# Modular seven-axis robot arm for panel testing

**Who needs it and why**

We test operator panels and machine cabins at customers' sites. Technicians press switches and hold probes for days on end. We want a modular robot arm that stands on our controller cabinet and does this. We build and repair our own equipment.

**Goals**

- Seven joints, so that the elbow can move round an obstacle while the tool stays put
- Payload 1 kg, its centre up to 50 mm beyond the tool face
- Reach at least 450 mm, shoulder axis to tool face
- Every joint at least 90°/s
- Returns to a taught point within 0.5 mm
- Base turns at least ±140° and tool ±150°; elbow folds at least 120° one way

**Fits our equipment**

- Foot: four M6 screws on a 70 mm square, two 5 mm dowels 70 mm apart; supply and CAN bus come up inside the square
- Tool face to ISO 9409-1-31.5-4-M5
- 24 V DC, at most 330 W continuous without the tool
- A connection on the arm gives the tool 24 V, 1 A and CAN

**Constraints**

- At most 10 kg, with whatever it parks on
- Parked, it stays within 700 x 150 x 300 mm (length, width, height) above the cabinet top, and travels with its weight off the joints
- No loose cable between the foot and the tool's connection
- Indoor use, workshop dust; no grease may reach a customer's panel
- Emergency stop to category 1 of IEC 60204-1; the arm holds its payload when power fails, and a trapped person can be freed
- A technician can exchange a failed section on site with hand tools, without crimping or soldering

**Volume and cost**

- 20 arms a year
- Build cost at most €25,000 each, any tooling included

## Design

## What 1 kg asks of each joint

The worst pose for J2 is the arm straight and level. I assume 1.6 kg for the upper arm, 0.9 kg for the elbow, 2.2 kg for the forearm, 0.4 kg for wrist and flange, and estimate their centres. The shoulder then holds 9.81 × (1.6 × 0.10 + 0.9 × 0.225 + 2.2 × 0.37 + 0.4 × 0.50 + 1 × 0.589) = 19 N m.

| Joint | Holds, N m | Rated / peak, N m | Brake at the joint, N m | Speed, °/s |
|---|---|---|---|---|
| J1 base | 0 | 15 / 45 | 54 | 90 |
| J2 shoulder | 19 | 24 / 45 | 54 | 90 |
| J3 upper arm roll | 8.4 | 10 / 28 | 30 | 120 |
| J4 elbow | 7.2 | 10 / 28 | 30 | 120 |
| J5 forearm roll | 1.3 | 4 / 11 | 8 | 150 |
| J6 wrist bend | 1.3 | 3 / 8 | 8 | 150 |
| J7 tool roll | 0, load on its axis | 1.5 / 3.5 | none | 180 |

J2's motor gives 0.068 N m/A × 4.2 A × 120 × 0.7 = 24 N m. J1 only accelerates: 15 N m brings about 0.9 kg m² to 90°/s in 0.1 s.

## Layout inside a 150 mm parking width

| Choice | Taken | Alternative | Why it loses |
|---|---|---|---|
| Motors | In the joints | In the base, with belts | J3's roll would twist the elbow's belt |
| Gears | Strain wave | Planetary, 5 arcmin of play | 0.00145 × 539 mm = 0.78 mm at the tool; 0.5 allowed |
| Shoulder | Yoke round the housing | Arm beside the column | 90 + 0.5 + 84 = 174.5 mm wide |
| J6 | Motor beside the gear, belt 2:1 | 75 mm drive on the axis | Reaches 20 + 75 = 95 mm from the forearm's axis, 302 mm above the cabinet |
| Links | Frame with removable shells | Cast tube | A pattern to pay for over 20 arms, and closed to service |

Roll and pitch modules alternate. The shoulder axis stands 25 mm ahead of the base axis and the elbow axis 27 mm beside the upper arm's axis. This puts most of the travel on one side: the elbow folds 135° one way and 45° the other.

The drives, with the boards and cable loops behind them, set the lengths, so the reach comes out at 539 mm.

## One drive layout in three sizes

J1 to J5 share one cartridge: crossed roller bearing, strain wave gear, frameless motor, brake and two encoders round a hollow shaft. J1 and J2 use size 17, J3 and J4 size 14, J5 size 11. Size 17 is 78.7 mm long and starts 4 mm inside its plate, so it takes up 82.7 mm of the shoulder's 90 mm width.

In size 17, screws and two 3 mm pins carry torque from the gear's cup to the next link. If the pins took J2's 54 N m alone, each would see 54 / 0.0215 = 2,510 N. Over 5 mm in the link that is 2,510 / (3 × 5) = 167 MPa, below the roughly 275 MPa yield of 6061-T6.

Picked shims limit the rotor's end play to 0.05 mm and set the motor's magnet ring. A shaft seal closes each drive's output.

## Frames that open

Two struts, 36 x 8 mm, join the column's foot and head. Their windows leave legs 8 x 8 mm. J1's brake shears each strut with 54 / 0.077 = 700 N. Over the 63.5 mm window the legs bend at 350 × 31.75 / 85 = 130 MPa. If J2's brake stops the arm with 54 N m, that adds about 54,000 / (4 × 14 × 64) = 15 MPa. Together that is 145 MPa, or at most 220 MPa with a notch factor of 1.5 at the windows' 6 mm corners, below 275 MPa. The shells can therefore be 2 to 2.5 mm thick and come off.

## Hinges and their ends

The crossed roller bearing locates each yoke along its axis. The idler bearing opposite floats in its cheek, so the two cannot fight over width. Its hollow journal passes the harness.

Lugs milled on the drive plates meet polyurethane blocks just past the working range. J2's block sees 45 / 0.02975 = 1,510 N on 8.5 x 9 mm, or 20 MPa. The arm's weight can add 19 × sin 50° = 15 N m there, which makes 26 MPa; whether the block keeps its shape has to be tested.

## Forearm and wrist

The forearm ends in a fork with a 42 mm gap. J6's gear sits in the upper arm of the fork and its motor stands 59.8 mm from it. The belt runs under an 8 mm bulge, so only that strip of the shell is raised. J7 lies inside the 40 mm wrist block and its nose.

## Harness and boards

One 4.6 mm harness carries power and CAN. It runs through 6 mm tubes, each with a 5.4 mm liner in its mouth, in J1, J3 and J5, and round the hinges in loops under the idler covers. Seven identical driver boards sit near their joints, so only this harness crosses J1 to J5.

An M8 socket under the forearm serves the tool, limited to 1.1 A.

## Pieces at 20 a year

No piece has a dedicated forming tool. Pockets get corner radii that an end mill can cut.

| Pieces | Material | Process |
|---|---|---|
| Foot, bands, yokes, struts, plates, cheeks, shells, cheek and flange covers | 6061-T6 | Milled |
| Forearm bulkhead, fork, J6 motor mount, wrist block and nose, tool flange | 6061-T6 | Milled, seats bored |
| Wrap covers, yoke lids, rating plate | 5052-H32 | Laser cut; wrap covers also bent and rolled |
| Gear housings, output hubs | 7075-T6 | Turned, drilled |
| Motor housings, rear covers, encoder carriers, J6 gear cap, J7 bearing ring and motor plate | 6061-T6 | Turned |
| Rotor and input shafts | 42CrMo4 | Turned, tempered, seats ground |
| Wire tubes | Stainless 304 | Sawn, ground |
| Stop blocks | Polyurethane, 60 Shore D | Sawn |
| Parking rests | 6061-T6, acetal pads | Turned, milled |
| Driver boards | FR4 | Etched, reflowed |

Bought: gear sets, motors, bearings, seals, brakes, encoders, belt and pulleys, connectors, springs, screws and pins.

## Assembly and exchange

1. Build and test each cartridge on the bench, in J1 and J3 with the harness threaded through the tube and crimped.
2. Screw the cartridge to its plate. Build the shoulder on the column, and the elbow on the upper arm.
3. Build the forearm with the elbow's yoke; J5's harness is threaded through both and then crimped.
4. Join the three sections at the cheeks, plug in the harness couplings and fit the flange.
5. Screw both rests to the cabinet and park the arm. Turn the two screws of the upper arm's pad out until their heads just leave the plate, so that its springs press on the arm.

A failed upper arm or forearm leaves with the two cheeks at its root, because their dowel holes are reamed together with its yoke. The technician takes off the covers, the plug, the hub screws and the idler cheek, then draws the drive cheek off its hub. A gauge pin through 3 mm holes then zeroes J1 to J6; J7 takes a setting bracket.

## Check against the brief

- **Seven joints, 1 kg at 50 mm:** met; every rated torque exceeds its holding load, on estimated masses. How hot J2's enclosed motor gets when it holds for days has to be measured.
- **Reach:** met, 539 mm.
- **Speed:** met by rating, 90°/s at the slowest joints, where J2's motor induces 0.068 × 188 = 13 V of the 24 V; to be confirmed under load.
- **0.5 mm return:** to be tested.
- **Travel:** met; base ±160°, tool ±170°, elbow 135°.
- **Foot and tool face:** met; four M6 holes on a 70 mm square and two 5 mm dowel holes 70 mm apart, and four M5 holes on a 31.5 mm circle. The flange cover's rim lies 1 mm behind the face, and the recess round the boss is 51 mm wide; a wider tool needs a flat back or a spacer.
- **Power:** to be tested; (12 + 1.4 + 0.2) A × 24 V = 326 W by estimate, and 329 W with a 3 W brake on J7. Short peaks go higher, and the controller must share them out, and slow the joints if more than 330 W is measured.
- **Tool supply:** met, 1 A and CAN. The tool's own lead crosses J6 and J7 outside.
- **Mass:** to be weighed. The links add up to 9.0 kg with both rests, 1.6 kg over my first budget of 7.4 kg. J7's brake will add about 0.05 kg, which makes 9.1 kg of the 10 allowed.
- **Parked size:** met, about 614 x 124 x 262 mm with the tool pin. Forearm and upper arm each lie on an acetal pad, and the pads' four posts need holes for M6 screws in the cabinet top. The controller lets J2 go below level only when J1 has turned at least 60° from parked, where the straight arm passes beside both rests.
- **Weight off the joints in travel:** missed in part. The forearm's pad relieves J2's drive once the arm settles on it, but alone it would leave 5.1 - 1.38 / 0.362 = 1.3 kg on J2's bearings. So the upper arm lies on a second pad, 120 mm from J2's axis, whose four springs push up with 19 N. They carry the pad's own 0.27 kg too, so they lift 19 / 9.81 - 0.27 = 1.67 kg of the arm. The forearm's pad then carries (1.38 - 1.67 × 0.12) / 0.362 = 3.26 kg, and 5.1 - 1.67 - 3.26 = 0.17 kg stays on J2's bearings, on estimated masses. Before release the springs need 5.4 N each to take that as well; the model still has springs of 4.8 N. The shoulder still stands on J1's bearing, and the elbow and the wrist, 1.3 kg together, hang in their own: may they travel so?
- **No loose cable:** met up to the tool socket. The harness's twisting life is to be tested.
- **Dust and grease:** to be tested; joints are sealed, shell seams are not, and need a sealing bead if dust gets through to the boards.
- **Stop and release:** to be tested with the cabinet, which drops the brakes first and motor power 0.3 s later, and can release one brake by button. In a power cut that button is dead, so the cabinet must get a battery for it. Freed at J2, J3 or J4, the arm sinks and must be held up.
- **Holding without power:** met for J1 to J6; J2, the tightest, has 54 N m against 19. Missed at J7 for an off-centre tool, as it has no brake. Such a tool can turn by itself and hit a hand, so J7 needs a brake of at most 3 W before release. It makes the wrist longer, so the holding loads must be summed again. The model doesn't have this brake yet.
- **Exchange on site:** to be tested. It takes hand tools and plugs only, but a spare section's cheeks must line up with an idler bearing that is already bonded to its journal. Their tolerances must be summed before release; if they don't fit, each spare needs a new bearing, bonded on site.
- **20 a year, €25,000:** not costed; quotes for the bought units and the machining must come first. The shared cartridge layout, one board type, machining without forming tools and the absence of torque sensors serve it.

design.py (build123d, millimetres) builds the pieces and their assembly, and ends with product, the parts list, where each made piece names the folder of its shop programs. Its other words: bodies: what moves as one, the first standing still; joins: how the copies of a body hold; joints: a tree, each at 0 in the pose drawn; after: joints that move first; couples: gears, screws, belts and cables; cables: drawn only; order: each copy with the way it comes from, and how far; show: about six seconds of the product at work; stands: false if it is held, hung or bolted down; mounted: what a wall, door or bench holds; yearly: how many are made in a year; spec: the ratings, loads, sizes and flows of such a product; drives: what moves each axis; tools: tool points with their payload; unit: two parts of one bought reducer or screw; tolerances: datums, sizes and fits that matter, by piece. Part 1 of 4:

FILE: design.py
"""Modular seven-axis arm: two roll modules, two pitch modules, a forearm with a forked wrist, and the two rests that it parks on."""

from dataclasses import dataclass
from math import asin, atan2, cos, degrees, hypot, radians, sin, sqrt, tan

from build123d import *


# ---------------------------------------------------------------- screws, pins and fits
# Every screw is set with medium thread lock; cap screws are class 12.9.
PITCH = {1.6: 0.35, 2: 0.4, 2.5: 0.45, 3: 0.5, 4: 0.7, 5: 0.8, 6: 1}
CLEAR = {1.6: 1.8, 2: 2.4, 2.5: 2.9, 3: 3.4, 4: 4.5, 5: 5.5, 6: 6.6}
HEAD = {1.6: 3, 2: 3.8, 2.5: 4.5, 3: 5.5, 4: 7, 5: 8.5}  # ISO 4762
WELL = {1.6: 3.3, 2: 4.2, 2.5: 5, 3: 6, 4: 8}  # counterbores
KEY = {1.6: 1.5, 2: 1.5, 2.5: 2, 3: 2.5, 4: 3, 5: 4, 6: 4}
SUNK = 2.24  # ISO 10642 head, in diameters
DOWEL, DOWEL_LENGTH = 3, 8
SLIP, BOND, RING_GRIP = 0.03, 0.05, 0.01  # play of a pilot, play of a bonded seat, grip on a bearing's outer ring
PIN_GRIP = 0.02  # on a pin whose hole has no floor
PIN_PLAY = 0.02  # a drive pin is set in the hub with retaining compound, and the cup goes over it before that cures
CLAMP_GAP = 0.2  # stays open under the link that clamps a crossed roller bearing, and on J5 and J7 under the plate too, so that their screws squeeze its rings at any width
ROLLER_SHIM, ROLLER_NIP = 0.5, 0.01  # J1 to J4 seat on their plates, and a shim behind the outer ring is picked to leave it this proud of the gear housing
END_PLAY = 0.2  # beside a bearing that floats
SHIM, ROTOR_PLAY = 0.45, 0.05  # the shim behind a rotor's rear bearing is picked to leave this play, so the gear's thrust meets a shoulder both ways
RING_SHIM, RING_SHIM_D = 0.5, 15  # the shim under a motor's magnet ring is picked with a depth gauge, to set the ring midway between brake and read head
LIP_GRIP, SEAL_GRIP, BUSH_GRIP, PAD_SQUEEZE = 0.6, 0.15, 0.3, 0.5  # oversize of the rubber pieces
LEAD = 0.3  # lead-in chamfers
BUSH_FLANGE = 1  # of the rubber bushes that line the cable holes
REAMED = 0.15  # what a reamer takes out
GAP = 0.5  # between links that turn on each other
SEAM = 0.2  # between half shells
SHELL_SCREW, SHELL_PAIR = 2.5, 6.25  # the pairs of screws beside a seam


# ---------------------------------------------------------------- bought units
@dataclass(frozen=True)
class Bearing:
    name: str
    bore: float
    d: float
    width: float
    split: float  # outside of the inner ring
    grams: float = 0

    @property
    def seat(self): return self.d - RING_GRIP
    @property
    def sliding_seat(self): return self.d + RING_GRIP


ROLLER_30 = Bearing("crossed roller bearing RB3010 UU, 30 x 55 x 10", 30, 55, 10, 39.5, 120)
ROLLER_25 = Bearing("crossed roller bearing RB2508 UU, 25 x 41 x 8", 25, 41, 8, 31, 50)
ROLLER_20 = Bearing("crossed roller bearing RB2008 UU, 20 x 36 x 8", 20, 36, 8, 26.5, 40)
ROLLER_15 = Bearing("crossed roller bearing CRBT155, 15 x 26 x 5", 15, 26, 5, 19.5, 13)
BALL_6801 = Bearing("BEARING 6801", 12, 21, 5, 14.9)  # this and the next two are the sealed kind, 2RS
BALL_6800 = Bearing("BEARING 6800", 10, 19, 5, 12.9)
BALL_684 = Bearing("BEARING 684", 4, 9, 4, 5.6)
BALL_6705 = Bearing("ball bearing 6705-2RS, 25 x 32 x 4", 25, 32, 4, 27.8, 7)
BALL_6707 = Bearing("ball bearing 6707-2RS, 35 x 44 x 5", 35, 44, 5, 38.6, 15)
BALL_MF117 = Bearing("flanged ball bearing MF117-2Z, 7 x 11 x 3", 7, 11, 3, 8.2, 0.8)
MF117_FLANGE = (12.2, 0.6)
BALL_MR105 = Bearing("ball bearing MR105-2RS, 5 x 10 x 4", 5, 10, 4, 6.8, 1.2)
BALL_MR63 = Bearing("ball bearing MR63-2Z, 3 x 6 x 2.5", 3, 6, 2.5, 3.9, 0.3)


@dataclass(frozen=True)
class Gear:
    """A cup-type strain wave set. z = 0 is the cup's bottom."""
    size: int
    ratio: int
    grams: float
    cup_d: float
    length: float
    boss: float  # thickness of the cup's bottom
    pilot: float
    cup_pcd: float
    cup_screw: float
    cup_screws: int
    pin_pcd: float  # two dowels in the cup's bottom
    pin: float
    pin_length: float
    spline_d: float
    spline_width: float
    spline_pcd: float
    screw: float
    screws: int
    bore: float  # of the wave generator, H7
    wave_width: float = 5.5

    @property
    def spline_at(self): return self.length - self.spline_width
    @property
    def wave_end(self): return self.length - 0.7
    @property
    def wave_seat(self): return self.bore + (0.03 if self.bore > 8 else 0.02)  # as ground, js5: the loosest fit passes four times the motor's or brake's torque
    @property
    def room(self): return self.cup_d + 2.4  # the housing's bore round the cup
    @property
    def cup_points(self): return circle(self.cup_pcd, self.cup_screws, 180 / self.cup_screws)
    @property
    def spline_points(self): return circle(self.spline_pcd, self.screws, 180 / self.screws)
    @property
    def pin_points(self): return circle(self.pin_pcd, 2)
    @property
    def pin_seat(self): return self.pin + PIN_PLAY
    @property
    def link_points(self): return circle(self.pin_pcd, 2, 60) + circle(self.pin_pcd, 2, 120)  # the next link's screws share the dowels' circle


# Screws and dowels together pass 1.4 times the peak or braking torque at least: cup and link 108 and 75 N m in size 17, 74 and 54 in size 14, 30 and 21 in size 11, 14 and 13 in size 8; J6's cup 36.
# On the fixed side friction alone passes 102 N m at the spline and 77 at the plate in size 17; the clocking pin adds 50 at the plate there, and 40 in size 14
GEAR_17 = Gear(17, 120, 150, 43.2, 26.5, 3, 10, 19, 5, 6, 21.5, 3, 18, 60, 6.5, 54, 3, 12, 11)
GEAR_14 = Gear(14, 100, 90, 35.6, 23.5, 2.4, 11, 17, 4, 6, 18.5, 3, 16, 50, 6, 44, 3, 6, 11)
GEAR_11 = Gear(11, 100, 50, 28.6, 19.5, 2, 9, 13.5, 3, 6, 14.5, 2, 14, 40, 5, 35, 2.5, 6, 9.5)
GEAR_J6 = Gear(11, 100, 50, 28.6, 19.5, 2, 8, 13, 2.5, 4, 14, 3, 6, 40, 5, 35, 2.5, 4, 5)
GEAR_J7 = Gear(8, 100, 26, 20, 17, 2, 3, 8, 2, 6, 11, 2, 10, 30, 4.5, 26, 2, 4, 3, 3.8)


@dataclass(frozen=True)
class Motor:
    """A frameless motor. z = 0 is the front of the winding."""
    watts: int
    grams: float
    d: float
    gap_d: float
    stack: float
    turns: float  # overhang of the winding
    bore: float

    @property
    def length(self): return self.stack + 2 * self.turns
    @property
    def seat(self): return self.bore - SLIP  # the rotor is bonded on it


MOTOR_48 = Motor(80, 100, 48, 31, 9, 4, 14)
MOTOR_38 = Motor(40, 60, 38, 24, 8, 4, 14)
MOTOR_29 = Motor(20, 34, 29, 17, 8, 4, 11.5)
MOTOR_25 = Motor(10, 17, 25, 15, 5, 3, 6)


@dataclass(frozen=True)
class Brake:
    name: str
    d: float
    torque: float
    watts: int
    grams: float


BRAKE_46, BRAKE_38, BRAKE_J5 = Brake("46", 46, 0.45, 7, 90), Brake("38", 38, 0.3, 6, 55), Brake("J5", 38, 0.08, 3, 50)
BRAKE_LENGTH, BRAKE_PCD, BRAKE_WELL = 10, 32, 2.8
BRAKE_PILOT, BRAKE_STEP, PILOT_LENGTH = 20, 38, 1.5  # the rear cover centres the brake, and the brake the encoder's carrier
# The encoder, with z = 0 on the brake's back
CARRIER_D, CARRIER_BORE, CARRIER_FLOOR, CARRIER_LENGTH, CARRIER_EAR, CARRIER_NOTCH = 40.4, 26, 4.3, 6.7, 3.5, 4
CARRIER_BACK, CARRIER_BOSS = 5.7, 14  # round its bearing the back is set down, to pass the harness
RING_SEAT, RING_AT, RING_END, MOTOR_RING, OUTPUT_RING, READ_GAP = 9, 0.4, 2, 24, 18, 0.4
TUBE_BALL_AT = CARRIER_LENGTH - BALL_MF117.width
TUBE_D, TUBE_BORE, TUBE_EDGE, LINER_GRIP, TUBE_LINER = 7, 6, 0.25, 0.15, (5.4, 4)  # the liner's bore and length
V_RING, V_RING_WIDTH = 10.4, 3  # on the tube, against the rotor shaft's end: it keeps the gear's grease from brake and encoder
SHAFT_BORE, SHAFT_TAIL, SHAFT_FLAT = 7.4, 10, 4.6  # the flat, from the axis, drives the brake's disc, which is free to slide
LIP, SPIGOT, HUB_FLANGE, RIM = 4, 1.5, 1.5, 2.5  # the plate over a bearing; pilots into the inner ring and round the spline
COVER_SPIGOT, LONG_SCREW, LEAD_NOTCH = 1, 35, (6, 4.5)
CLOCK_PIN, CLOCK_PROUD = (3, 8), 4.5  # hardened, half in the plate and half in the gear housing, it clocks and locks the cartridge


# ---------------------------------------------------------------- drive cartridges
@dataclass(frozen=True)
class Drive:
    """z = 0 is the mounting face, and z runs back through gear, motor, brake and encoder."""
    gear: Gear
    motor: Motor
    roller: Bearing
    ball: Bearing
    d: float
    mount_pcd: float
    cup_screw_length: float
    hub_screw: tuple  # size and length of those that hold the next link
    seal: tuple  # bore, outside
    tuck: float  # how far the rotor's bearings stand inside the winding
    cover: float  # thickness of the rear cover
    brake: Brake
    shim: float = 0  # room behind the crossed roller bearing's outer ring

    @property
    def size(self): return self.gear.size
    @property
    def housing_at(self): return 0 if self.shim else CLAMP_GAP
    @property
    def shoulder(self): return self.roller.width + self.shim
    @property
    def mount_points(self): return [(x, y) for x, y in circle(self.mount_pcd, self.gear.screws) if abs(x) > 1]  # on y stand the clocking pin and the stop's lug
    @property
    def cup_at(self): return self.roller.width + HUB_FLANGE
    @property
    def spline_at(self): return self.cup_at + self.gear.spline_at
    @property
    def gear_end(self): return self.cup_at + self.gear.length
    @property
    def ball_at(self): return self.gear_end + 1
    @property
    def motor_at(self): return self.ball_at + self.ball.width + 0.5 - self.tuck
    @property
    def cover_at(self): return self.motor_at + self.motor.length + 0.5
    @property
    def back(self): return self.cover_at + self.cover
    @property
    def screw_seat(self): return self.cover_at + 3
    @property
    def rear_ball_at(self): return self.cover_at - self.tuck - SHIM - ROTOR_PLAY
    @property
    def encoder_at(self): return self.back + BRAKE_LENGTH
    @property
    def end(self): return self.encoder_at + CARRIER_LENGTH
    @property
    def waist(self): return self.gear.spline_d + (0 if self.tuck else 4)
    @property
    def shaft_at(self): return self.cup_at + self.gear.wave_end - self.gear.wave_width


DRIVE_17 = Drive(GEAR_17, MOTOR_48, ROLLER_30, BALL_6801, 67, 61, 12, (4, 20), (38, 48), 3, 3, BRAKE_46, ROLLER_SHIM)
DRIVE_14 = Drive(GEAR_14, MOTOR_38, ROLLER_25, BALL_6801, 54, 48, 10, (3, 16), (30, 37), 3, 3, BRAKE_38, ROLLER_SHIM)
DRIVE_11 = Drive(GEAR_11, MOTOR_29, ROLLER_20, BALL_6800, 48, 42, 8, (2.5, 16), (24, 32), 0, 6, BRAKE_J5)
HUB_FLOOR = 5  # under the heads of the screws that hold a link to a hub


# ---------------------------------------------------------------- end stops and zeroing
@dataclass(frozen=True)
class Stop:
    """A wedge-shaped lug, cut from the drive's plate, that runs in a groove between two bonded polyurethane blocks."""
    inner: float  # radius of the groove
    lug: float  # degrees that it takes up
    block: tuple  # across the groove, along it, and high
    piece: str

    @property
    def radius(self): return self.inner + BLOCK_PLAY + self.block[0] / 2
    @property
    def outer(self): return self.inner + 2 * BLOCK_PLAY + self.block[0]


ROLL_RANGE, WRIST_RANGE, FLANGE_RANGE = 160, 90, 170  # degrees each way
# The stops lie a little past the controller's limits. Peak torque puts 20 MPa at most on a block or buffer of 60 Shore D, and an overrun at full speed 2.3 mJ on each mm3
OVERRUN, LUG_ANGLE = 1.5, 30  # degrees; the second is where the lug of J1 and J3 stands
BLOCK_PLAY, GROOVE_CORNER, BLOCK_BACKING = 0.5, 2.5, 5.5
STOP_J1, STOP_J3 = Stop(25, 8, (16, 6, 5), "Column stop block"), Stop(26, 8, (12, 6, 5), "Upper arm stop block")
STOP_J2, STOP_J4 = (Stop(inner, 20, (8.5, 8, 9), "Hinge stop block") for inner in (25, 22))
STOP_PIN, STOP_PIN_LENGTH, STOP_PROUD, STOP_PLAY, STOP_DEPTH, STOP_RADIUS, STOP_ANGLE = 6, 12, 4, 0.4, 3.8, 33, 45  # J5 has a pin in a narrow groove
BUFFER = 3.5  # height of the round buffers of J5 and J6
# J1 to J6 are zeroed in the parked pose, with a shell or cover off, by a relieved gauge pin through a reamed hole in each of the two links.
# J7 is zeroed by a setting bracket across the flats of tool flange and wrist block
ZERO_HOLE, ZERO_DEPTH = 3, 4
ROLL_ZERO, PITCH_ZERO = (6.5, 26), 45  # in from the front and off the middle; degrees from the next link, on the cartridge's screw circle
J5_ZERO, J6_ZERO = (-33, 32), (-12, -15.5)  # on the bulkhead; under the wrist block

# ---------------------------------------------------------------- driver board
BOARD_WIDTH, BOARD_LENGTH, BOARD_THICK, BOARD_CORNER = 36, 54, 1.6, 2
BOARD_HOLES = [(x, y) for x in (-15, 15) for y in (-24, 24)]
BOARD_POST, BOARD_POST_D = 3, 5
PLUG_PITCH, PLUG_HEIGHT = 14.2, 4.2  # bus in, motor and bus out, along the -x edge; their leads over the board's underside
PLUG_BACK, PLUG_NOSE = -28, 7  # where a plug ends, and how far it goes in
BUS_SOCKET, BUS_MOUTH, BUS_PINS, BUS_PEGS = (10.2, 5.2), -19.5, [(-6.4, y) for y in (-2.5, 2.5)], [(-16.4, y) for y in (-5.5, 5.5)]  # XT30
MOTOR_SOCKET, MOTOR_MOUTH, MOTOR_PINS, MOTOR_PEG = (9.6, 4.4), -18, [(-9.1, y) for y in (-3, 0, 3)], (-13.42, 0)  # Micro-Fit 3.0
ENCODER_PLUG, BRAKE_PLUG, SIGNAL_PLUGS = (13.5, -12.5), (8, -23.2), {-1: (14.2, 1.5), 1: (14.2, 14)}  # JST GH and PH
THERMAL_PAD, THERMAL_PAD_X = (16, 24), 4  # under the bridge of J1 to J4
HARNESS, MOTOR_LEAD, THIN_LEAD, SIGNAL_LEAD = 4.6, 2.4, 1.6, 1.2  # wherever the harness moves, its way is 5.4 at least
BEND = 3.03  # radius of a cable's bends, in diameters
BUS_IN, BUS_OUT = -1, 1  # the sides of the board that these plugs stand on
CLIP_AT, CLIP_ARM, CLIP_WIDTH, CLIP_THICK = 21, 10.5, 4.5, 2  # a clip takes the harness's twist, far enough from the plug to draw it
SADDLE_THICK, SADDLE_WIDTH, SADDLE_ARM = 0.5, 5, 5  # a saddle holds each end of a loop


# ---------------------------------------------------------------- roll modules
@dataclass(frozen=True)
class Roll:
    """z = 0 is the root of the shells; the seams and the struts lie on x."""
    drive: Drive
    side: float
    length: float
    wall: float
    root_radius: float
    stop: Stop

    @property
    def inner(self): return self.side / 2 - self.wall
    @property
    def strut_length(self): return self.length - ROOT_SPIGOT - HEAD_PLATE
    @property
    def strut_screws(self): return [(s * (self.inner - STRUT_THICK / 2), y) for s in (-1, 1) for y in (-STRUT_SCREWS, STRUT_SCREWS)]
    @property
    def strut_dowels(self): return [(s * (self.inner - STRUT_THICK / 2), 0) for s in (-1, 1)]
    @property
    def shell_screws(self): return (SHELL_END, self.length - SHELL_END)
    @property
    def zero_point(self): return (ROLL_ZERO[0] - self.side / 2, ROLL_ZERO[1])
    @property
    def board_x(self): return self.inner - STRUT_THICK - GAP - BOARD_WIDTH / 2


CORNER, SHELL_END = 3, 13  # of bands and shell heads; from a shell's ends to its screws
INNER_CORNER, ROOT_SPIGOT, HEAD_PLATE = 5, 4, 8
STRUT_WIDTH, STRUT_THICK, STRUT_SCREWS, STRUT_SADDLE = 36, 8, 13, 12
ROLL_TURN, J5_TURN = 120, -210  # how the cartridges are clocked, for their leads
COLUMN = Roll(DRIVE_17, 90, 108.5, 2.5, 10, STOP_J1)
UPPER_ARM = Roll(DRIVE_14, 84, 104.5, 2, 8, STOP_J3)
FOOT, FOOT_BOLTS, FOOT_DOWEL = 5, 70, 5
SOCKET_X, SOCKET_D, SOCKET_FLANGE, SOCKET_SCREWS, SOCKET_THICK, SOCKET_OUTLET = -19, 25, 30, 24, 2, -7


# ---------------------------------------------------------------- pitch modules
@dataclass(frozen=True)
class Pitch:
    """z = 0 is the band's top, +x the sloping back, y the axis. The yoke's frame stands on the axis, with z along the next link."""
    below: Roll  # which has a drive and a section of the same size
    ahead: float  # the axis, ahead of the link below
    height: float
    drum: float
    back_wall: float
    cheek: float  # radius of the cheeks' round end
    reach: float  # from the axis to the yoke's end face
    offset: float  # the next link, behind the axis
    range: tuple  # from straight; toward the back counts up
    pose: float
    stop: Stop

    @property
    def drive(self): return self.below.drive
    @property
    def side(self): return self.below.side
    @property
    def half(self): return self.side / 2
    @property
    def lug_travel(self): return [a - 180 for a in self.range]  # over the drive cheek
    @property
    def plate_zero(self): return Pos(-self.ahead, self.height) * Rot(0, 0, 90 - self.pose - PITCH_ZERO) * Pos(self.drive.mount_pcd / 2, 0)
    @property
    def cheek_zero(self): return Rot(0, 0, -PITCH_ZERO) * Pos(self.drive.mount_pcd / 2, 0)
    @property
    def foot_screws(self): return (FOOT_SCREW - self.half, self.half - FOOT_SCREW)
    @property
    def foot_dowels(self): return (FOOT_PIN - self.half, self.half - FOOT_PIN)
    @property
    def board_x(self): return self.half - 2 - BOARD_WIDTH / 2
    @property
    def cover_screws(self): return [(26.5 - self.cheek, s * self.cheek / 2) for s in (-1, 1)] + [(self.reach - 22.5, self.offset + v) for v in (-30, 20)]
    @property
    def idler_cover_screws(self): return [IDLER_COVER_SCREW, *self.cover_screws[2:]]  # clear of the harness's loop
    @property
    def coupling_screws(self): return [(s * COUPLING_EARS, self.half + GAP - COUPLING_EARS_AT) for s in (-1, 1)]
    @property
    def lid_screws(self): return [(x, s * (self.half - 3.5)) for x in (-17.5, 17.5) for s in (-1, 1)]


SHOULDER = Pitch(COLUMN, 25, 55, 37, 37, 37, 67, 28, (-135, 50), -90, STOP_J2)
ELBOW = Pitch(UPPER_ARM, 27, 58, 33, 36, 34, 59, 27, (-135, 45), 0, STOP_J4)
BAND = 10
PLATE_RIM = 3.5  # of a side plate, beside the wrap cover
PLATE, PLATE_WEB = 5.5, 2.5  # its thickness and its thinnest
PLATE_FOOT, FOOT_LENGTH, FOOT_MIDDLE, FOOT_SCREW, FOOT_PIN = 14, 20, 8.5, 13, 5.5
FOOT_SLOT = (0.6, DOWEL + 0.02)  # between its centres, and across: a side plate's front dowel stands in a hole of the band, and its rear one in a slot
FOOT_TRUE = 0.025  # position of the reamed holes in band and side plates
BAND_WELL, YOKE_WELL = 30, 24  # round the hub's screws
WRAP, WRAP_SCREW_HEIGHT, WRAP_SCREW_INSET, THROAT, ROOF_CORNER = 0.8, 10, 10.5, 12, 6
YOKE_SIDE, YOKE_THICK, YOKE_STEP, LID = 84, 18, 3, 1
YOKE_SCREWS, YOKE_DOWELS, YOKE_FLOOR = (-33, -23, 23, 33), (-12, 12), -7
# The harness's coupling, in the yoke's notch under the idler cover
CABLE_WAY, COUPLING, COUPLING_AT, COUPLING_EARS, COUPLING_EARS_AT = 12, (11.6, 10.6, 20), 12.5, 9, 17.3
CHEEK, CHEEK_EDGE, CHEEK_CORNER, CHEEK_BLEND = 12, 5, 6, 20
DRIVE_CHEEK, IDLER_CHEEK, CHEEK_WALL, COVER_POST, COVER_GRIP = 5, 4, 2.4, 6.4, 4.6  # over the thinner plate the harness's loop has a slot of 5.6
FLUTE_INSET, FLUTE_RADIUS, FLUTE_DEPTH = 16, 8, 0.9  # the U round the cheek's raised middle
JOURNAL = BALL_6705.bore - BOND  # the idler bearing is set on it with retaining compound, which cures with the cheek on
IDLER_BORE, IDLER_COVER_SCREW, LOOP_OFFSET, LOOP_ASIDE = 21, (13, 39), 3.5, 2.5  # the harness passes the journal and meets the coupling off centre
WEB_SADDLE, CHEEK_SADDLE = 25, 33  # under the axis, and short of the yoke's face
YOKE_LOOP, YOKE_SADDLE = (33, 28), (-16.5, 7.6)  # J5's slack loop in the elbow's yoke, and where it is held
BAND_HOLE, HARNESS_HOLE, HARNESS_HOLE_D = 12, (-25.5, -8), 12  # they pass a plug; the second is in the shoulder's yoke base, in the upper arm's frame

# ---------------------------------------------------------------- forearm: x = 0 on the wrist axis, +x toward the elbow
FOREARM, FORE_WIDTH, FORE_HEIGHT, FORE_EDGE = 169.5, 86, 88, 8
BULKHEAD, TAPER, TAPER_ANGLE = 8, 7, 30
FORK_GAP, FORK_ROOT = 42, 26
FORE_WALL, BULGE_WALL, BRIDGE, FORK_PLATE = 2, 1.8, 12, 3
FORE_INNER = FORE_WIDTH / 2 - FORE_WALL
SHELL_LENGTH = FOREARM - BULKHEAD
FORE_SCREWS = (FORK_ROOT + BRIDGE / 2, 136)
LUG_END, LUG_THICK = 128, 12
BRIDGE_SCREWS = [(FORE_SCREWS[0], y) for y in (-33, 33)]
BRIDGE_DOWELS = [(FORE_SCREWS[0], y) for y in (-22, 22)]
LUG_SCREWS = [(x, y) for x in (134, 154) for y in (-35, 35)]
LUG_DOWELS = [(144, y) for y in (-35, 35)]
# A heel carries each fork plate's boss back onto the bridge, so that the spring between J6's bearings cannot bend the gear's seat out of true
HEEL_WIDTH, HEEL_CORNER, LOWER_HEEL_END, HEEL_WELL = 37, 3, 33.5, 5
HEEL_SCREWS = [(FORK_ROOT + 3.5, y) for y in (-6, 6)]
REAR_BOARD, FRONT_BOARD = 138, 52
WINDOW, LEAD_HOLES = (41, 40, 6, 96.5), [(77, y) for y in (-31, 31)]  # ways through the fork plates
CELL, CELL_AT = (14.5, 25), (56, -26)  # J7's back-up cell
TOOL_SOCKET, TOOL_SOCKET_AT = 8, (18, -18)  # M8 x 0.5, in the lower shell's floor and frame
WRIST_STOPS, WRIST_STOP_D, WRIST_STOP_PROUD, WRIST_STOP_SEAT = [(y, 15.5) for y in (-18, 18)], 9, 3.5, 1.8  # on the fork's bridge
BELT_CENTRES, BELT_ANGLE = 59.8, 21.5
MOTOR_XY = (BELT_CENTRES * cos(radians(BELT_ANGLE)), BELT_CENTRES * sin(radians(BELT_ANGLE)))
BULGE, BULGE_RADII, BULGE_EDGE, BULGE_FOOT = 8, (14.5, 10), 5, 2
LABEL, LABEL_AT = (82, 20, 0.6), (113, 24)

# ---------------------------------------------------------------- wrist
WRIST, WRIST_FRONT = 40, 25
TRUNNION_AT, TRUNNION_END, TRUNNION_BORE, WRIST_CUP, WRIST_LEADS = 21.5, 29.8, 18, 19.5, 4.5
SPRING_ROOM = 0.8  # the lower bearing slides, and a wave spring behind it holds the block up against the upper one
WRIST_RING_AT, WRIST_HEAD_SCREWS = 27.8, [(-21.5, -6), (-21.5, 6)]  # the J6 output encoder
CAP_AT, CAP_THICK, CUP_PILOT_END = WRIST_CUP + GEAR_J6.length, 2.5, WRIST_CUP + 1.6
TIP_SHIM, TIP_SHIM_BORE = 0.95, 4.5  # picked, under the input shaft's lower bearing, so that the gear's thrust toward the cup meets the wrist block
TIP_DEPTH, TIP_RUN_OUT = BALL_MR63.width + ROTOR_PLAY + TIP_SHIM, 0.5  # the flat floor that this shim lies on, and how far above it the reamer stops
BELT_AT, BELT_WIDTH, BELT_BACK, BELT_PITCH, PULLEY_TEETH = 44.8, 4, 0.7, 2, (28, 14)  # GT2
PULLEY_END, PINION_HUB, PINION_SCREW = BELT_AT + BELT_WIDTH + 0.8, 10, 41.5
PULLEY_AT, PULLEY_SEAT, PULLEY_FLAT, PULLEY_SCREW = CAP_AT + BALL_MR105.width, BALL_MR105.bore - SLIP, 2, BELT_AT + BELT_WIDTH / 2  # the large pulley's set screw goes in between its flanges
SERVO_D, SERVO_LENGTH, SERVO_PCD, SERVO_SHAFT, SERVO_FLAT, SERVO_PILOT, SERVO_FACE = 32, 46, 22, 4, 1.5, 16, 35
MOUNT_D, MOUNT_EARS, MOUNT_EAR_D, MOUNT_THICK = 30, 23, 9, 3.5
# J7, with z = 0 on its bearing's front face and z running back into the block
NOSE, NOSE_D, NOSE_PLATE, NOSE_SPIGOT, NOSE_SCREWS = 34, 35, 3, 33, 30
NOSE_BACK = NOSE - WRIST_FRONT
J7_CUP = ROLLER_15.width + HUB_FLANGE
J7_GEAR_END = J7_CUP + GEAR_J7.length
J7_PLATE, J7_BALL, J7_MOTOR, J7_FLOOR, J7_SEAL = 3, J7_GEAR_END + 0.8, J7_GEAR_END + 3.5, 44, (19, 25, 3)
RING_LIP = 22  # behind the seal, it holds the bearing's outer ring
J7_LIP, J7_SHOULDER = 7, 5  # beside the outer and the inner rings of the rotor's bearings
J7_SHIM_AT = J7_FLOOR + BALL_684.width + ROTOR_PLAY
J7_RING, J7_RING_AT, J7_RING_WIDTH, J7_HEAD = 13, J7_FLOOR - 2.5, 2, 4.5  # the read head stands round the magnet ring, so the rotor goes in with its rear bearing on
RING_PCD, RING_WELL = 30, 1.8
# the tool flange, with z = 0 on the same face and z running out
NECK_D, FLANGE_SIDE, FLANGE_CORNER, FLANGE_EDGE = 24, 66, 12, 10
FLANGE_BACK, FLANGE_FACE, FLANGE_SCREW_AT, FLANGE_SCREWS = 16, 36, 30, 7
FLANGE_WALL, FLANGE_PLATE, FLANGE_SEAT = 2, (26, 33), 15
TOOL_PCD, TOOL_BOSS, TOOL_RECESS, TOOL_PIN, TOOL_DEPTH = 31.5, 40, 20, 5, 6  # ISO 9409-1-31.5-4-M5
TOOL_SKIRT = 51  # room round the boss, as deep as the recess, for a tool that centres on it

# ---------------------------------------------------------------- rest
REST_X, ARM_REST_X, POST_D, POST_HEIGHT, POST_SPAN = -387, -145, 16, 130, 58  # the forearm's rest, and the upper arm's
POST_THREAD = (6, 12)  # size and depth
REST_PLATE, PAD_INSET, PAD_EDGE = (72, 124, 10), 1.5, 3
PAD_SCREWS = 96
ARM_HEIGHT = FOOT + COLUMN.length + GAP + BAND + SHOULDER.height + SHOULDER.offset
PAD_THICK = ARM_HEIGHT - FORE_HEIGHT / 2 - POST_HEIGHT - REST_PLATE[2]
# The upper arm's underside lies higher than the forearm's by PAD_LIFT, and there the same pad floats on four springs
PAD_LIFT = (FORE_HEIGHT - UPPER_ARM.side) / 2
PAD_SPRINGS, PAD_WELL, PAD_SPRING = [(x, y) for x in (-24, 24) for y in (-40, 40)], (9, 10), (7.4, 8.6)  # a well's diameter and depth; a spring's inside and outside

UP, DOWN = (Align.CENTER, Align.CENTER, Align.MIN), (Align.CENTER, Align.CENTER, Align.MAX)


# ================================================================ sketches and features
def tangent_runs(wheels):
    """Start, end and heading of the straight runs of a line laid anticlockwise round circles (x, y, r); r < 0 is a hollow."""
    runs = []
    for (x0, y0, r0), (x1, y1, r1) in zip(wheels, wheels[1:] + wheels[:1]):
        way = atan2(y1 - y0, x1 - x0) - asin((r1 - r0) / hypot(x1 - x0, y1 - y0))
        runs.append(((x0 + r0 * sin(way), y0 - r0 * cos(way)), (x1 + r1 * sin(way), y1 - r1 * cos(way)), way))
    return runs


def outline(wheels, x=1, y=1):
    """The face inside that line; x or y = -1 gives the other hand."""
    wheels = [(a * x, b * y, r) for a, b, r in wheels][::x * y]
    runs = tangent_runs(wheels)
    with BuildSketch() as sketch:
        with BuildLine():
            for (start, end, way), following, wheel in zip(runs, runs[1:] + runs[:1], wheels[1:] + wheels[:1]):
                Line(start, end)
                if wheel[2]:
                    TangentArc(end, following[0], tangent=(cos(way), sin(way)))
        make_face()
    return sketch.sketch


def layer(sketch, low, high, mode=Mode.ADD):
    extrude(Pos(0, 0, low) * sketch, high - low, dir=(0, 0, 1), mode=mode)


def rounded(width, height, radius, x=0, y=0):
    with BuildSketch() as sketch:
        with Locations((x, y)):
            RectangleRounded(width, height, radius) if radius else Rectangle(width, height)
    return sketch.sketch


def corners(profile):
    """A turned section (diameter, z, and a chamfer if the corner has one) as points (r, z)."""
    points, out = [Vector(p[0] / 2, p[1]) for p in profile], []
    for k, (point, given) in enumerate(zip(points, profile)):
        if len(given) > 2:
            out += [point + (other - point).normalized() * given[2] for other in (points[k - 1], points[(k + 1) % len(points)])]
        else:
            out.append(point)
    return [(p.X, p.Y) for p in out]


def turned(profile, mode=Mode.ADD, at=Location()):
    with BuildSketch(Plane.XZ) as section:
        with BuildLine():
            Polyline(*corners(profile), close=True)
        make_face()
    add(at * Solid.revolve(section.sketch.face(), 360, Axis.Z), mode=mode)


def ring(bore, d, low, high, edge=LEAD):
    return [(*corner, edge) if edge else corner for corner in ((bore, low), (d, low), (d, high), (bore, high))]


def on_top(points, z=0):
    return [Pos(x, y, z) for x, y in points]


def beneath(points, z=0):
    return [Pos(x, y, z) * Rot(180, 0, 0) for x, y in points]


def facing(point, way):
    return Plane(point, z_dir=way).location


def circle(pcd, count, start=0):
    return [(pcd / 2 * cos(a), pcd / 2 * sin(a)) for a in (radians(start + 360 * k / count) for k in range(count))]


def drilled(spots, d, depth):
    """Each spot's z points out of the face."""
    with Locations(*spots):
        Cylinder(d / 2, depth, align=DOWN, mode=Mode.SUBTRACT)


def posts(spots, d, height):
    with Locations(*spots):
        Cylinder(d / 2, height, align=UP)


def tapped(spots, m, depth):
    """A blind thread, with the tap drill's hole two pitches deeper."""
    drilled(spots, m, depth)
    drilled(spots, m - PITCH[m], depth + 2 * PITCH[m])


def reamed(spots, d, depth):
    drilled(spots, d, depth)
    drilled(spots, round(d, 1) - REAMED, depth + 0.7)


def counterbored(spots, m, through, well):
    drilled(spots, CLEAR[m], through)
    drilled(spots, WELL[m], well)


def countersunk(spots, m, through):
    drilled(spots, CLEAR[m], through)
    with Locations(*spots):
        Cone(m / 2, SUNK * m / 2, (SUNK - 1) * m / 2, align=DOWN, mode=Mode.SUBTRACT)


def seat(at, d, depth):
    """A bore with a lead-in."""
    turned([(0, 0), (d + 2 * LEAD, 0), (d, -LEAD), (d, -depth), (0, -depth)], Mode.SUBTRACT, at)


def drive_seat(drive, at, thick, through=False):
    """In a plate whose outer face is at `at`: the seal's bore, the cartridge's pilot, its screws and its clocking pin."""
    seat(at, drive.seal[1], thick)
    seat(at * Pos(0, 0, -thick) * Rot(180, 0, 0), drive.d, thick - LIP)
    countersunk([at * s for s in on_top(drive.mount_points)], drive.gear.screw, thick)
    if through:
        drilled([at * Pos(0, drive.mount_pcd / 2)], CLOCK_PIN[0] - PIN_GRIP, LIP)
    else:
        reamed([at * s for s in beneath([(0, drive.mount_pcd / 2)], -LIP)], CLOCK_PIN[0], CLOCK_PIN[1] - CLOCK_PROUD)  # not reamed through, so the pin cannot walk out


def link_holes(gear, roller, m, at, through):
    """In the end of a link's spigot: the screws that hold it to the hub, and the dowels that clock and drive it."""
    drilled([at * s for s in on_top(gear.link_points)], CLEAR[m], through)
    reamed([at * s for s in on_top(gear.pin_points)], gear.pin, SPIGOT + gear.pin_length - roller.width - HUB_FLANGE - gear.boss + 0.5)


def output_boss(drive, at):
    """On a face that looks at a drive: the boss that runs in the seal, clamps the inner ring and is screwed to the hub."""
    ring_at, hub_at = GAP + LIP, GAP + LIP + SPIGOT
    turned([(0, 0), (drive.seal[0], 0), (drive.seal[0], ring_at, LEAD), (drive.roller.bore - SLIP, ring_at), (drive.roller.bore - SLIP, hub_at, LEAD), (0, hub_at)], at=at)
    link_holes(drive.gear, drive.roller, drive.hub_screw[0], at * Pos(0, 0, hub_at), hub_at + HUB_FLOOR)


def bow(radius, width, start, end):
    """A curved slot, by the angles of its ends' centres."""
    with BuildSketch() as sketch:
        SlotArc(Edge.make_circle(radius, start_angle=0, end_angle=end - start).rotate(Axis.Z, start), width)
    return sketch.sketch


def wedge(half):
    """It opens along +x, by that angle each way."""
    x, y = 100 * cos(radians(half)), 100 * sin(radians(half))
    with BuildSketch() as sketch:
        Polygon((0, 0), (x, -y), (x + 100, 0), (x, y), align=None)
    return sketch.sketch


def stop_lug(stop, angle):
    with BuildSketch() as lug:
        Circle(stop.outer - BLOCK_PLAY)
        Circle(stop.inner + BLOCK_PLAY, mode=Mode.SUBTRACT)
        add(Rot(0, 0, angle) * wedge(stop.lug / 2), mode=Mode.INTERSECT)
    return lug.sketch


def stop_groove(stop, travel, open_to=None):
    """For a lug that travels between two angles, and its blocks. Up to x = `open_to` it has no outer wall."""
    half, land = 180 - (travel[1] - travel[0] + stop.lug) / 2 - OVERRUN, Rot(0, 0, sum(travel) / 2 + 180)
    width, length, height = stop.block
    with BuildSketch() as relief:
        SlotCenterToCenter(width, 2 * GROOVE_CORNER)
    with BuildSketch() as groove:
        with Locations(land):
            Circle(2 * stop.outer if open_to else stop.outer)
            Circle(stop.inner, mode=Mode.SUBTRACT)
        add(land * Pos(length / sin(radians(half)), 0) * wedge(half), mode=Mode.SUBTRACT)
        if open_to:
            add(rounded(100, 200, 0, open_to + 50), mode=Mode.SUBTRACT)
        offset(amount=-GROOVE_CORNER)
        offset(amount=GROOVE_CORNER)  # the corners that the cutter leaves
        for spot in block_spots(stop, travel):  # reliefs, so that each block's whole back bears
            add(Pos(0, 0, -height / 2) * spot * Pos(0, length - GROOVE_CORNER) * relief.sketch)
    return groove.sketch


def block_spots(stop, travel):
    """The middles of the faces that the lug meets just past its travel; y points away from the lug."""
    return [Rot(0, 0, angle + side * (OVERRUN + stop.lug / 2)) * Pos(stop.radius, 0, stop.block[2] / 2) * Rot(90 - 90 * side, 0, 0) for angle, side in zip(travel, (-1, 1))]


def roll_travel():
    return LUG_ANGLE - ROLL_RANGE, LUG_ANGLE + ROLL_RANGE


def stop_spot():
    """J5's pin, on the bulkhead."""
    return Rot(0, 0, STOP_ANGLE - 90) * Pos(STOP_RADIUS, 0)


def buffer_angles():
    """The ends of that pin's groove in the elbow's yoke."""
    return [STOP_ANGLE + side * (ROLL_RANGE + OVERRUN + degrees(STOP_PIN / STOP_RADIUS)) for side in (-1, 1)]


def board_posts(at):
    posts([at * s for s in on_top(BOARD_HOLES)], BOARD_POST_D, BOARD_POST)
    tapped([at * s for s in on_top(BOARD_HOLES, BOARD_POST)], 2, 4.2)


def clip_screw(at):
    """Before the bus-in plug of the board at `at`; its y points away from the harness."""
    return at * Pos(-BOARD_WIDTH / 2 - CLIP_AT, BUS_IN * (PLUG_PITCH + CLIP_ARM)) * Rot(0, 0, 180)


# ================================================================ standard parts and bought units
def socket_head(key, top, depth):
    with BuildSketch(Plane.XY.offset(top)) as hexagon:
        RegularPolygon(key / 2, 6, major_radius=False)
    extrude(hexagon.sketch, -depth, mode=Mode.SUBTRACT)


def make_cap_screw(m, length):
    with BuildPart() as screw:
        turned([(0, -length), (m, -length, 0.12 * m), (m, 0), (HEAD[m], 0), (HEAD[m], m, 0.1 * m), (0, m)])
        socket_head(KEY[m], m, 0.55 * m)
    return screw.part


def make_sunk_screw(m, length):
    with BuildPart() as screw:
        turned([(0, -length), (m, -length, 0.1 * m), (m, -(SUNK - 1) * m / 2), (SUNK * m, 0), (0, 0)])
        socket_head(0.6 * m, 0, 0.45 * m)
    return screw.part


def make_button_screw(m, length):
    with BuildPart() as screw:
        turned([(0, -length), (m, -length, 0.12 * m), (m, 0), (1.88 * m, 0), (1.88 * m, 0.1 * m), (1.5 * m, 0.36 * m), (0.8 * m, 0.56 * m), (0, 0.56 * m)])
        socket_head(0.6 * m, 0.56 * m, 0.35 * m)
    return screw.part


def make_set_screw(m, length):
    with BuildPart() as screw:
        turned([(0, -length), (m, -length, 0.12 * m), (m, 0), (0, 0)])
        socket_head(0.45 * m, 0, 0.6 * m)
    return screw.part


def make_bush(d, length, bore):
    """It lines a cable hole of diameter d; z = 0 is under its flange."""
    with BuildPart() as bush:
        turned([(bore, -length), (d + BUSH_GRIP, -length, LEAD), (d + BUSH_GRIP, 0), (d + 0.8, 0), (d + 0.8, BUSH_FLANGE), (bore + 1.6, BUSH_FLANGE), (bore, -1)])
    return bush.part


def make_tube_liner():
    """Flared, in the mouth of a wire tube; z = 0 is the tube's end."""
    bore, length = TUBE_LINER
    with BuildPart() as liner:
        turned([(bore, -length), (TUBE_BORE + LINER_GRIP, -length, 0.2), (TUBE_BORE + LINER_GRIP, 0), (TUBE_D + 1, 0), (TUBE_D + 1, 0.8), (TUBE_BORE + 0.4, 0.8), (bore, -0.6)])
    return liner.part


def make_v_ring():
    """z = 0 is the face that its lip rubs on; bore and lip are drawn free."""
    bore = TUBE_D - BUSH_GRIP
    with BuildPart() as seal:
        turned([(bore, -V_RING_WIDTH), (V_RING - 1, -V_RING_WIDTH), (V_RING - 1, -1.4), (V_RING - 1.8, -1.2), (V_RING, -0.3), (V_RING, 0.3), (bore, -1)])
    return seal.part


def make_buffer():
    with BuildPart() as buffer:
        turned([(0, 0), (STOP_PIN, 0), (STOP_PIN, BUFFER, LEAD), (0, BUFFER)])
    return buffer.part


def make_stop_block(stop):
    """y = 0 is the face that the lug meets."""
    width, length, height = stop.block
    with BuildPart() as block:
        layer(rounded(width, length, 0, 0, length / 2), -height / 2, height / 2)
    return block.part


def make_saddle():
    """z = 0 is under its foot, on the screw's axis; the harness runs along x, and snaps under the tongue."""
    with BuildPart() as saddle:
        with BuildSketch(Plane.YZ) as side:
            add(rounded(SADDLE_ARM + 2.5, SADDLE_THICK, 0, (2.5 - SADDLE_ARM) / 2, SADDLE_THICK / 2))
            add(rounded(HARNESS + 2 * SADDLE_THICK, HARNESS / 2, 0, -SADDLE_ARM, HARNESS / 4))
            with Locations((-SADDLE_ARM, HARNESS / 2)):
                Circle(HARNESS / 2 + SADDLE_THICK)
                Circle(HARNESS / 2, mode=Mode.SUBTRACT)
            add(rounded(HARNESS, HARNESS / 2, 0, -SADDLE_ARM, HARNESS / 4), mode=Mode.SUBTRACT)
            add(rounded(HARNESS + 2 * SADDLE_THICK, HARNESS, 0, -SADDLE_ARM - 2 * SADDLE_THICK, 0.5), mode=Mode.SUBTRACT)
            add(rounded(20, 2, 0, 0, -1), mode=Mode.SUBTRACT)
        extrude(side.sketch, SADDLE_WIDTH / 2, both=True)
        drilled([Pos(0, 0, SADDLE_THICK)], CLEAR[2], SADDLE_THICK)
    return saddle.part


def make_cable_clip():
    """z = 0 is under its foot, on the screw's axis; the harness snaps into the eye from above."""
    height, post = BOARD_POST + PLUG_HEIGHT, -4.5
    with BuildPart() as clip:
        with BuildSketch(Plane.YZ) as side:
            add(rounded(8, CLIP_THICK, 0, post + 3, CLIP_THICK / 2))
            add(rounded(CLIP_THICK, height + CLIP_THICK / 2, 0, post, height / 2 + CLIP_THICK / 4))
            add(rounded(CLIP_ARM + post, CLIP_THICK, 0, (post - CLIP_ARM) / 2, height))
            with Locations((-CLIP_ARM, height)):
                Circle(HARNESS / 2 + 1.2)
                Circle(HARNESS / 2, mode=Mode.SUBTRACT)
            add(rounded(0.7 * HARNESS, HARNESS, 0, -CLIP_ARM, height + HARNESS / 2), mode=Mode.SUBTRACT)
        extrude(side.sketch, CLIP_WIDTH / 2, both=True)
        drilled([Pos(0, 0, CLIP_THICK)], CLEAR[2], CLIP_THICK)
    return clip.part


def make_thermal_pad():
    with BuildPart() as pad:
        layer(rounded(*THERMAL_PAD, 0, THERMAL_PAD_X), 0, BOARD_POST + PAD_SQUEEZE)
    return pad.part


def make_dowel(d, length):
    with BuildPart() as dowel:
        turned([(0, 0), (d, 0, d / 10), (d, length, d / 10), (0, length)])
    return dowel.part


def make_inner_ring(bearing):
    with BuildPart() as inner:
        turned([(bearing.bore, 0, 0.2), (bearing.split, 0), (bearing.split, bearing.width), (bearing.bore, bearing.width, 0.2)])
    return inner.part


def make_outer_ring(bearing, flange=None):
    """With the rollers or balls and the seals."""
    front = [(flange[0], 0), flange, (bearing.d, flange[1])] if flange else [(bearing.d, 0, LEAD)]
    with BuildPart() as outer:
        turned([(bearing.split + 0.3, 0), *front, (bearing.d, bearing.width, LEAD), (bearing.split + 0.3, bearing.width)])
    return outer.part


def make_washer(bearing, thick, bore=None):
    with BuildPart() as washer:
        turned(ring(bore or bearing.split + 1.5, bearing.d - 0.3, 0, thick, 0.05))
    return washer.part


def make_roller_shim(drive):
    """Its bore passes over the cup."""
    return make_washer(drive.roller, drive.shim + ROLLER_NIP, drive.gear.room)


def make_seal(bore, d, width):
    """Lip and rim are drawn free, into the shaft and the bore."""
    lip, rim = bore - LIP_GRIP, d + SEAL_GRIP
    with BuildPart() as seal:
        turned([(lip, width / 2 - 0.3), (bore + 2.5, 0), (rim, 0, LEAD), (rim, width, LEAD), (bore + 2.5, width), (lip, width / 2 + 0.3)])
    return seal.part


def make_flexspline(gear):
    boss_d, inside, rim = max(gear.cup_pcd + HEAD[gear.cup_screw] + 0.5, gear.pin_pcd + gear.pin + 1.5), gear.cup_d - 1, gear.length - 0.5
    with BuildPart() as cup:
        turned([(gear.pilot, 0, 0.2), (boss_d, 0), (boss_d + 1, 0.6), (gear.cup_d, 0.6, 0.5), (gear.cup_d, rim), (inside, rim), (inside, 1.3), (boss_d, 1.3), (boss_d, gear.boss), (gear.pilot, gear.boss)])
        drilled(beneath(gear.cup_points), CLEAR[gear.cup_screw], gear.boss)
        drilled(beneath(gear.pin_points), gear.pin, gear.boss)
    return cup.part


def make_circular_spline(gear):
    with BuildPart() as spline:
        turned(ring(gear.cup_d + 0.2, gear.spline_d, gear.spline_at, gear.length))
        drilled(on_top(gear.spline_points, gear.length), CLEAR[gear.screw], gear.spline_width)
    return spline.part


def make_wave_generator(gear):
    with BuildPart() as wave:
        turned(ring(gear.bore, gear.cup_d - 1.2, gear.wave_end - gear.wave_width, gear.wave_end, 0.2))
    return wave.part


def make_stator(motor):
    core, core_end = motor.turns, motor.turns + motor.stack
    with BuildPart() as stator:
        turned([(motor.gap_d + 2, 0, 0.8), (motor.d - 2, 0, 0.8), (motor.d - 2, core), (motor.d, core, 0.2), (motor.d, core_end, 0.2), (motor.d - 2, core_end), (motor.d - 2, motor.length, 0.8),
                (motor.gap_d + 2, motor.length, 0.8), (motor.gap_d + 2, core_end), (motor.gap_d, core_end), (motor.gap_d, core), (motor.gap_d + 2, core)])
    return stator.part


def make_rotor(motor):
    with BuildPart() as rotor:
        turned(ring(motor.bore, motor.gap_d - 1, motor.turns - 0.5, motor.length - motor.turns + 0.5, 0.2))
    return rotor.part


def make_brake(kind):
    step = [(kind.d, BRAKE_LENGTH - PILOT_LENGTH - END_PLAY), (BRAKE_STEP, BRAKE_LENGTH - PILOT_LENGTH - END_PLAY)] if kind.d > BRAKE_STEP else []
    with BuildPart() as brake:
        turned([(BRAKE_PILOT, 0, 0.2), (kind.d, 0, LEAD), *step, (BRAKE_STEP, BRAKE_LENGTH, LEAD), (16, BRAKE_LENGTH), (16, 3.65), (28, 3.65), (28, 1.85), (BRAKE_PILOT, 1.85)])
        counterbored(on_top(circle(BRAKE_PCD, 3), BRAKE_LENGTH), 2, BRAKE_LENGTH, BRAKE_WELL)
        drilled(on_top(circle(BRAKE_PCD, 3, 60), BRAKE_LENGTH), 2, 4.5)
    return brake.part


def make_brake_disc():
    with BuildPart() as disc:
        turned([(SHAFT_TAIL + SLIP, 1, 0.2), (14, 1), (14, 2), (27, 2), (27, 3.5), (14, 3.5), (14, 8), (SHAFT_TAIL + SLIP, 8)])
        layer(rounded(1, 5, 0, SHAFT_FLAT + SLIP / 2 + 0.5), 1, 8)
    return disc.part


def make_output_ring():
    """Its collar lies against the tube's bearing."""
    bore, collar, low, high = TUBE_D + SLIP, BALL_MF117.split - 0.2, RING_END + READ_GAP, TUBE_BALL_AT - 0.2
    with BuildPart() as code:
        turned([(bore, low, 0.2), (OUTPUT_RING, low, 0.2), (OUTPUT_RING, high, 0.2), (collar, high), (collar, TUBE_BALL_AT), (bore, TUBE_BALL_AT)])
    return code.part


def make_code_ring(bore, d, low, high):
    """The magnet ring of an encoder, or its read head where that is a ring too."""
    with BuildPart() as code:
        turned(ring(bore, d, low, high, 0.2))
    return code.part


def make_ring_shim():
    with BuildPart() as shim:
        turned(ring(RING_SEAT + SLIP, RING_SHIM_D, RING_AT - RING_SHIM, RING_AT, 0))
    return shim.part


def make_read_head():
    """Beside the ring on the wrist's lower trunnion."""
    with BuildPart() as head:
        layer(rounded(9, 18, 1.5, -20.7), 0, 3)
        drilled(on_top(WRIST_HEAD_SCREWS, 3), CLEAR[2], 3)
    return head.part

def make_servo():
    with BuildPart() as servo:
        turned([(0, -SERVO_LENGTH), (SERVO_D, -SERVO_LENGTH, 0.5), (SERVO_D, 0, LEAD), (SERVO_PILOT - SLIP, 0), (SERVO_PILOT - SLIP, 1.5, LEAD), (SERVO_SHAFT + 0.06, 1.5), (SERVO_SHAFT + 0.06, -30), (0, -30)])
        drilled(on_top(circle(SERVO_PCD, 3, 60)), 2.5, 5.5)
    return servo.part


def make_servo_shaft():
    with BuildPart() as shaft:
        turned([(0, -29.9), (SERVO_SHAFT, -29.9), (SERVO_SHAFT, PULLEY_END - SERVO_FACE, 0.2), (0, PULLEY_END - SERVO_FACE)])
        layer(rounded(2, SERVO_SHAFT, 0, SERVO_FLAT + 1), 3, PULLEY_END - SERVO_FACE, Mode.SUBTRACT)
    return shaft.part


def pulley_radius(teeth):
    return teeth * BELT_PITCH / 6.283 - 0.25


def make_pulley(teeth, bore, hub_d, hub_at, set_screw):
    """In the forearm's heights."""
    d, low, high = 2 * pulley_radius(teeth), BELT_AT - 0.2, BELT_AT + BELT_WIDTH + 0.2
    with BuildPart() as pulley:
        turned([(bore, hub_at, 0.2), (hub_d, hub_at), (hub_d, low - 0.6), (d + 2.6, low - 0.6), (d + 2.6, low), (d, low), (d, high), (d + 2.6, high), (d + 2.6, PULLEY_END), (bore, PULLEY_END)])
        drilled([facing((max(hub_d, d) / 2, 0, set_screw), (1, 0, 0))], 3, max(hub_d, d) / 2)
        drilled(on_top(circle(d - 0.3, teeth), high), 1.15, high - low)
    return pulley.part


def belt_line(radii):
    return outline([(0, 0, radii[0]), (*MOTOR_XY, radii[1])])


def make_belt():
    with BuildPart() as belt:
        layer(belt_line([pulley_radius(t) + BELT_BACK for t in PULLEY_TEETH]), BELT_AT, BELT_AT + BELT_WIDTH)
        layer(belt_line([pulley_radius(t) for t in PULLEY_TEETH]), BELT_AT, BELT_AT + BELT_WIDTH, Mode.SUBTRACT)
    return belt.part


def socket_screws():
    return [(x * SOCKET_SCREWS / 2, y * SOCKET_SCREWS / 2) for x in (-1, 1) for y in (-1, 1)]


def make_socket():
    """z = 0 under its flange; the mouth looks down through the foot."""
    with BuildPart() as socket:
        layer(rounded(SOCKET_FLANGE, SOCKET_FLANGE, 3), 0, SOCKET_THICK)
        turned([(0, -2), (19, -2), (19, -8), (SOCKET_D - 0.4, -8, LEAD), (SOCKET_D - 0.4, 0), (0, 0)])
        layer(rounded(6, 5, 1, SOCKET_OUTLET, 2.5), SOCKET_THICK, 10)
        posts(beneath(circle(10, 6), -2), 1.5, 5)
        drilled(on_top(socket_screws(), SOCKET_THICK), CLEAR[2.5], SOCKET_THICK)
    return socket.part


def make_driver_board():
    with BuildPart() as board:
        layer(rounded(BOARD_WIDTH, BOARD_LENGTH, BOARD_CORNER), 0, BOARD_THICK)
        drilled(on_top(BOARD_HOLES, BOARD_THICK), 2.2, BOARD_THICK)
        drilled(on_top([MOTOR_PEG], BOARD_THICK), 3, BOARD_THICK)
        drilled(on_top(MOTOR_PINS, BOARD_THICK), 1, BOARD_THICK)
        for side in (BUS_IN, BUS_OUT):
            drilled([Pos(0, side * PLUG_PITCH) * s for s in on_top(BUS_PINS, BOARD_THICK)], 1.9, BOARD_THICK)
            drilled([Pos(0, side * PLUG_PITCH) * s for s in on_top(BUS_PEGS, BOARD_THICK)], 1, BOARD_THICK)
    return board.part


def keyed(size, wall, x):
    """The section of a board's socket or plug across x, less that wall; one corner is cut off as its key."""
    (width, height), key = size, 1.2
    y, low, high = width / 2 - wall, BOARD_THICK + wall, BOARD_THICK + height - wall
    with BuildSketch(Plane.YZ.offset(x)) as section:
        Polygon((-y, low), (y, low), (y, high - key), (y - key, high), (-y, high), align=None)
    return section.sketch


def make_board_socket(size, mouth, pins, pin_d):
    """In the board's frame."""
    with BuildPart() as socket:
        extrude(keyed(size, 0, mouth), pins[0][0] + pin_d - mouth, dir=(1, 0, 0))
        extrude(keyed(size, 0.6, mouth), PLUG_NOSE, dir=(1, 0, 0), mode=Mode.SUBTRACT)
        posts(beneath(pins, BOARD_THICK), pin_d, BOARD_THICK + 1)
    return socket.part


def make_board_plug(size, mouth):
    with BuildPart() as plug:
        extrude(keyed(size, 0.1, PLUG_BACK), mouth - PLUG_BACK, dir=(1, 0, 0))
        extrude(keyed(size, 0.59, mouth), PLUG_NOSE - END_PLAY, dir=(1, 0, 0))
    return plug.part


def coupling_nose(grip):
    """Across the mouth of the harness's coupling, with its key."""
    half = 4.5 + grip
    with BuildSketch() as nose:
        Polygon((-half, -half), (half, -half), (half, half - 2), (half - 2, half), (-half, half), align=None)
    return nose.sketch


def make_coupling_socket():
    """z = 0 is the yoke's side, and x runs toward its end face."""
    width, height, length = COUPLING
    floor = COUPLING_AT + YOKE_FLOOR
    with BuildPart() as socket:
        layer(rounded(height, width, 0, floor - height / 2), -length - LEAD, -LEAD)
        layer(rounded(2, 2 * COUPLING_EARS + 5, 0, floor - 1), -COUPLING_EARS_AT - 2.4, -COUPLING_EARS_AT + 2.4)
        layer(coupling_nose(0), -PLUG_NOSE - 1, 0, Mode.SUBTRACT)
        drilled([facing((floor, s * COUPLING_EARS, -COUPLING_EARS_AT), (1, 0, 0)) for s in (-1, 1)], CLEAR[2], 2)
    return socket.part


def make_coupling_plug():
    """Angled: its lead leaves along the cheek."""
    with BuildPart() as plug:
        layer(rounded(10.5, 10.5, 1), -LEAD, CHEEK - CHEEK_WALL - END_PLAY)
        layer(coupling_nose(0.01), -PLUG_NOSE, -LEAD)
    return plug.part


def make_cell():
    """In its clip; z = 0 is the adhesive face."""
    d, length = CELL
    with BuildPart() as cell:
        layer(rounded(length + 3, d - 2, 1), 0, d / 2)
        with Locations(Pos(0, 0, d / 2 + 1) * Rot(0, 90, 0)):
            Cylinder(d / 2, length)
    return cell.part


def make_tool_socket():
    """z = 0 is under its flange, which lies outside the shell."""
    with BuildPart() as socket:
        turned([(0, -9), (TOOL_SOCKET - 1.5, -9), (TOOL_SOCKET - 1.5, -6.5), (TOOL_SOCKET, -6.5, LEAD), (TOOL_SOCKET, 0), (11, 0), (11, 2, LEAD), (6, 2), (6, -4), (0, -4)])
    return socket.part


def make_tool_socket_nut():
    with BuildPart() as nut:
        with BuildSketch():
            RegularPolygon(5, 6, major_radius=False)
            Circle(TOOL_SOCKET / 2, mode=Mode.SUBTRACT)
        extrude(amount=2.5)
    return nut.part


# ================================================================ drive cartridges
def gear_housing_section(drive):
    gear, roller, end, shoulder = drive.gear, drive.roller, drive.spline_at + RIM - 0.5, drive.shoulder
    return [(roller.seat, drive.housing_at, LEAD), (drive.d - SLIP, drive.housing_at, LEAD), (drive.d - SLIP, end, LEAD), (gear.spline_d, end, LEAD), (gear.spline_d, drive.spline_at), (gear.room, drive.spline_at), (gear.room, shoulder), (roller.seat, shoulder)]


def make_gear_housing(drive):
    gear = drive.gear
    with BuildPart() as housing:
        turned(gear_housing_section(drive))
        tapped(beneath(drive.mount_points, drive.housing_at), gear.screw, 7)
        reamed(beneath([(0, -drive.mount_pcd / 2)], drive.housing_at), CLOCK_PIN[0], CLOCK_PROUD + LEAD)
        tapped(on_top(gear.spline_points, drive.spline_at), gear.screw, 7)
    return housing.part


def motor_housing_section(drive):
    """As turned: the trough for the winding is milled afterwards."""
    gear, motor, ball = drive.gear, drive.motor, drive.ball
    front, end, core, floor = drive.gear_end - RIM, drive.cover_at + COVER_SPIGOT, drive.motor_at + motor.turns, drive.ball_at + ball.width
    step = [(gear.spline_d + 4, drive.gear_end + 1), (drive.waist, drive.gear_end + 3)] if drive.tuck else []
    return [(gear.spline_d, front, LEAD), (gear.spline_d + 4, front, LEAD), *step, (drive.waist, end, LEAD), (motor.d + BOND, end, LEAD), (motor.d + BOND, core), (motor.d - 1.2, core), (motor.d - 1.2, floor),
            (ball.seat, floor, LEAD), (ball.seat, drive.ball_at), (ball.split + 2.5, drive.ball_at), (ball.split + 2.5, drive.gear_end), (gear.spline_d, drive.gear_end)]
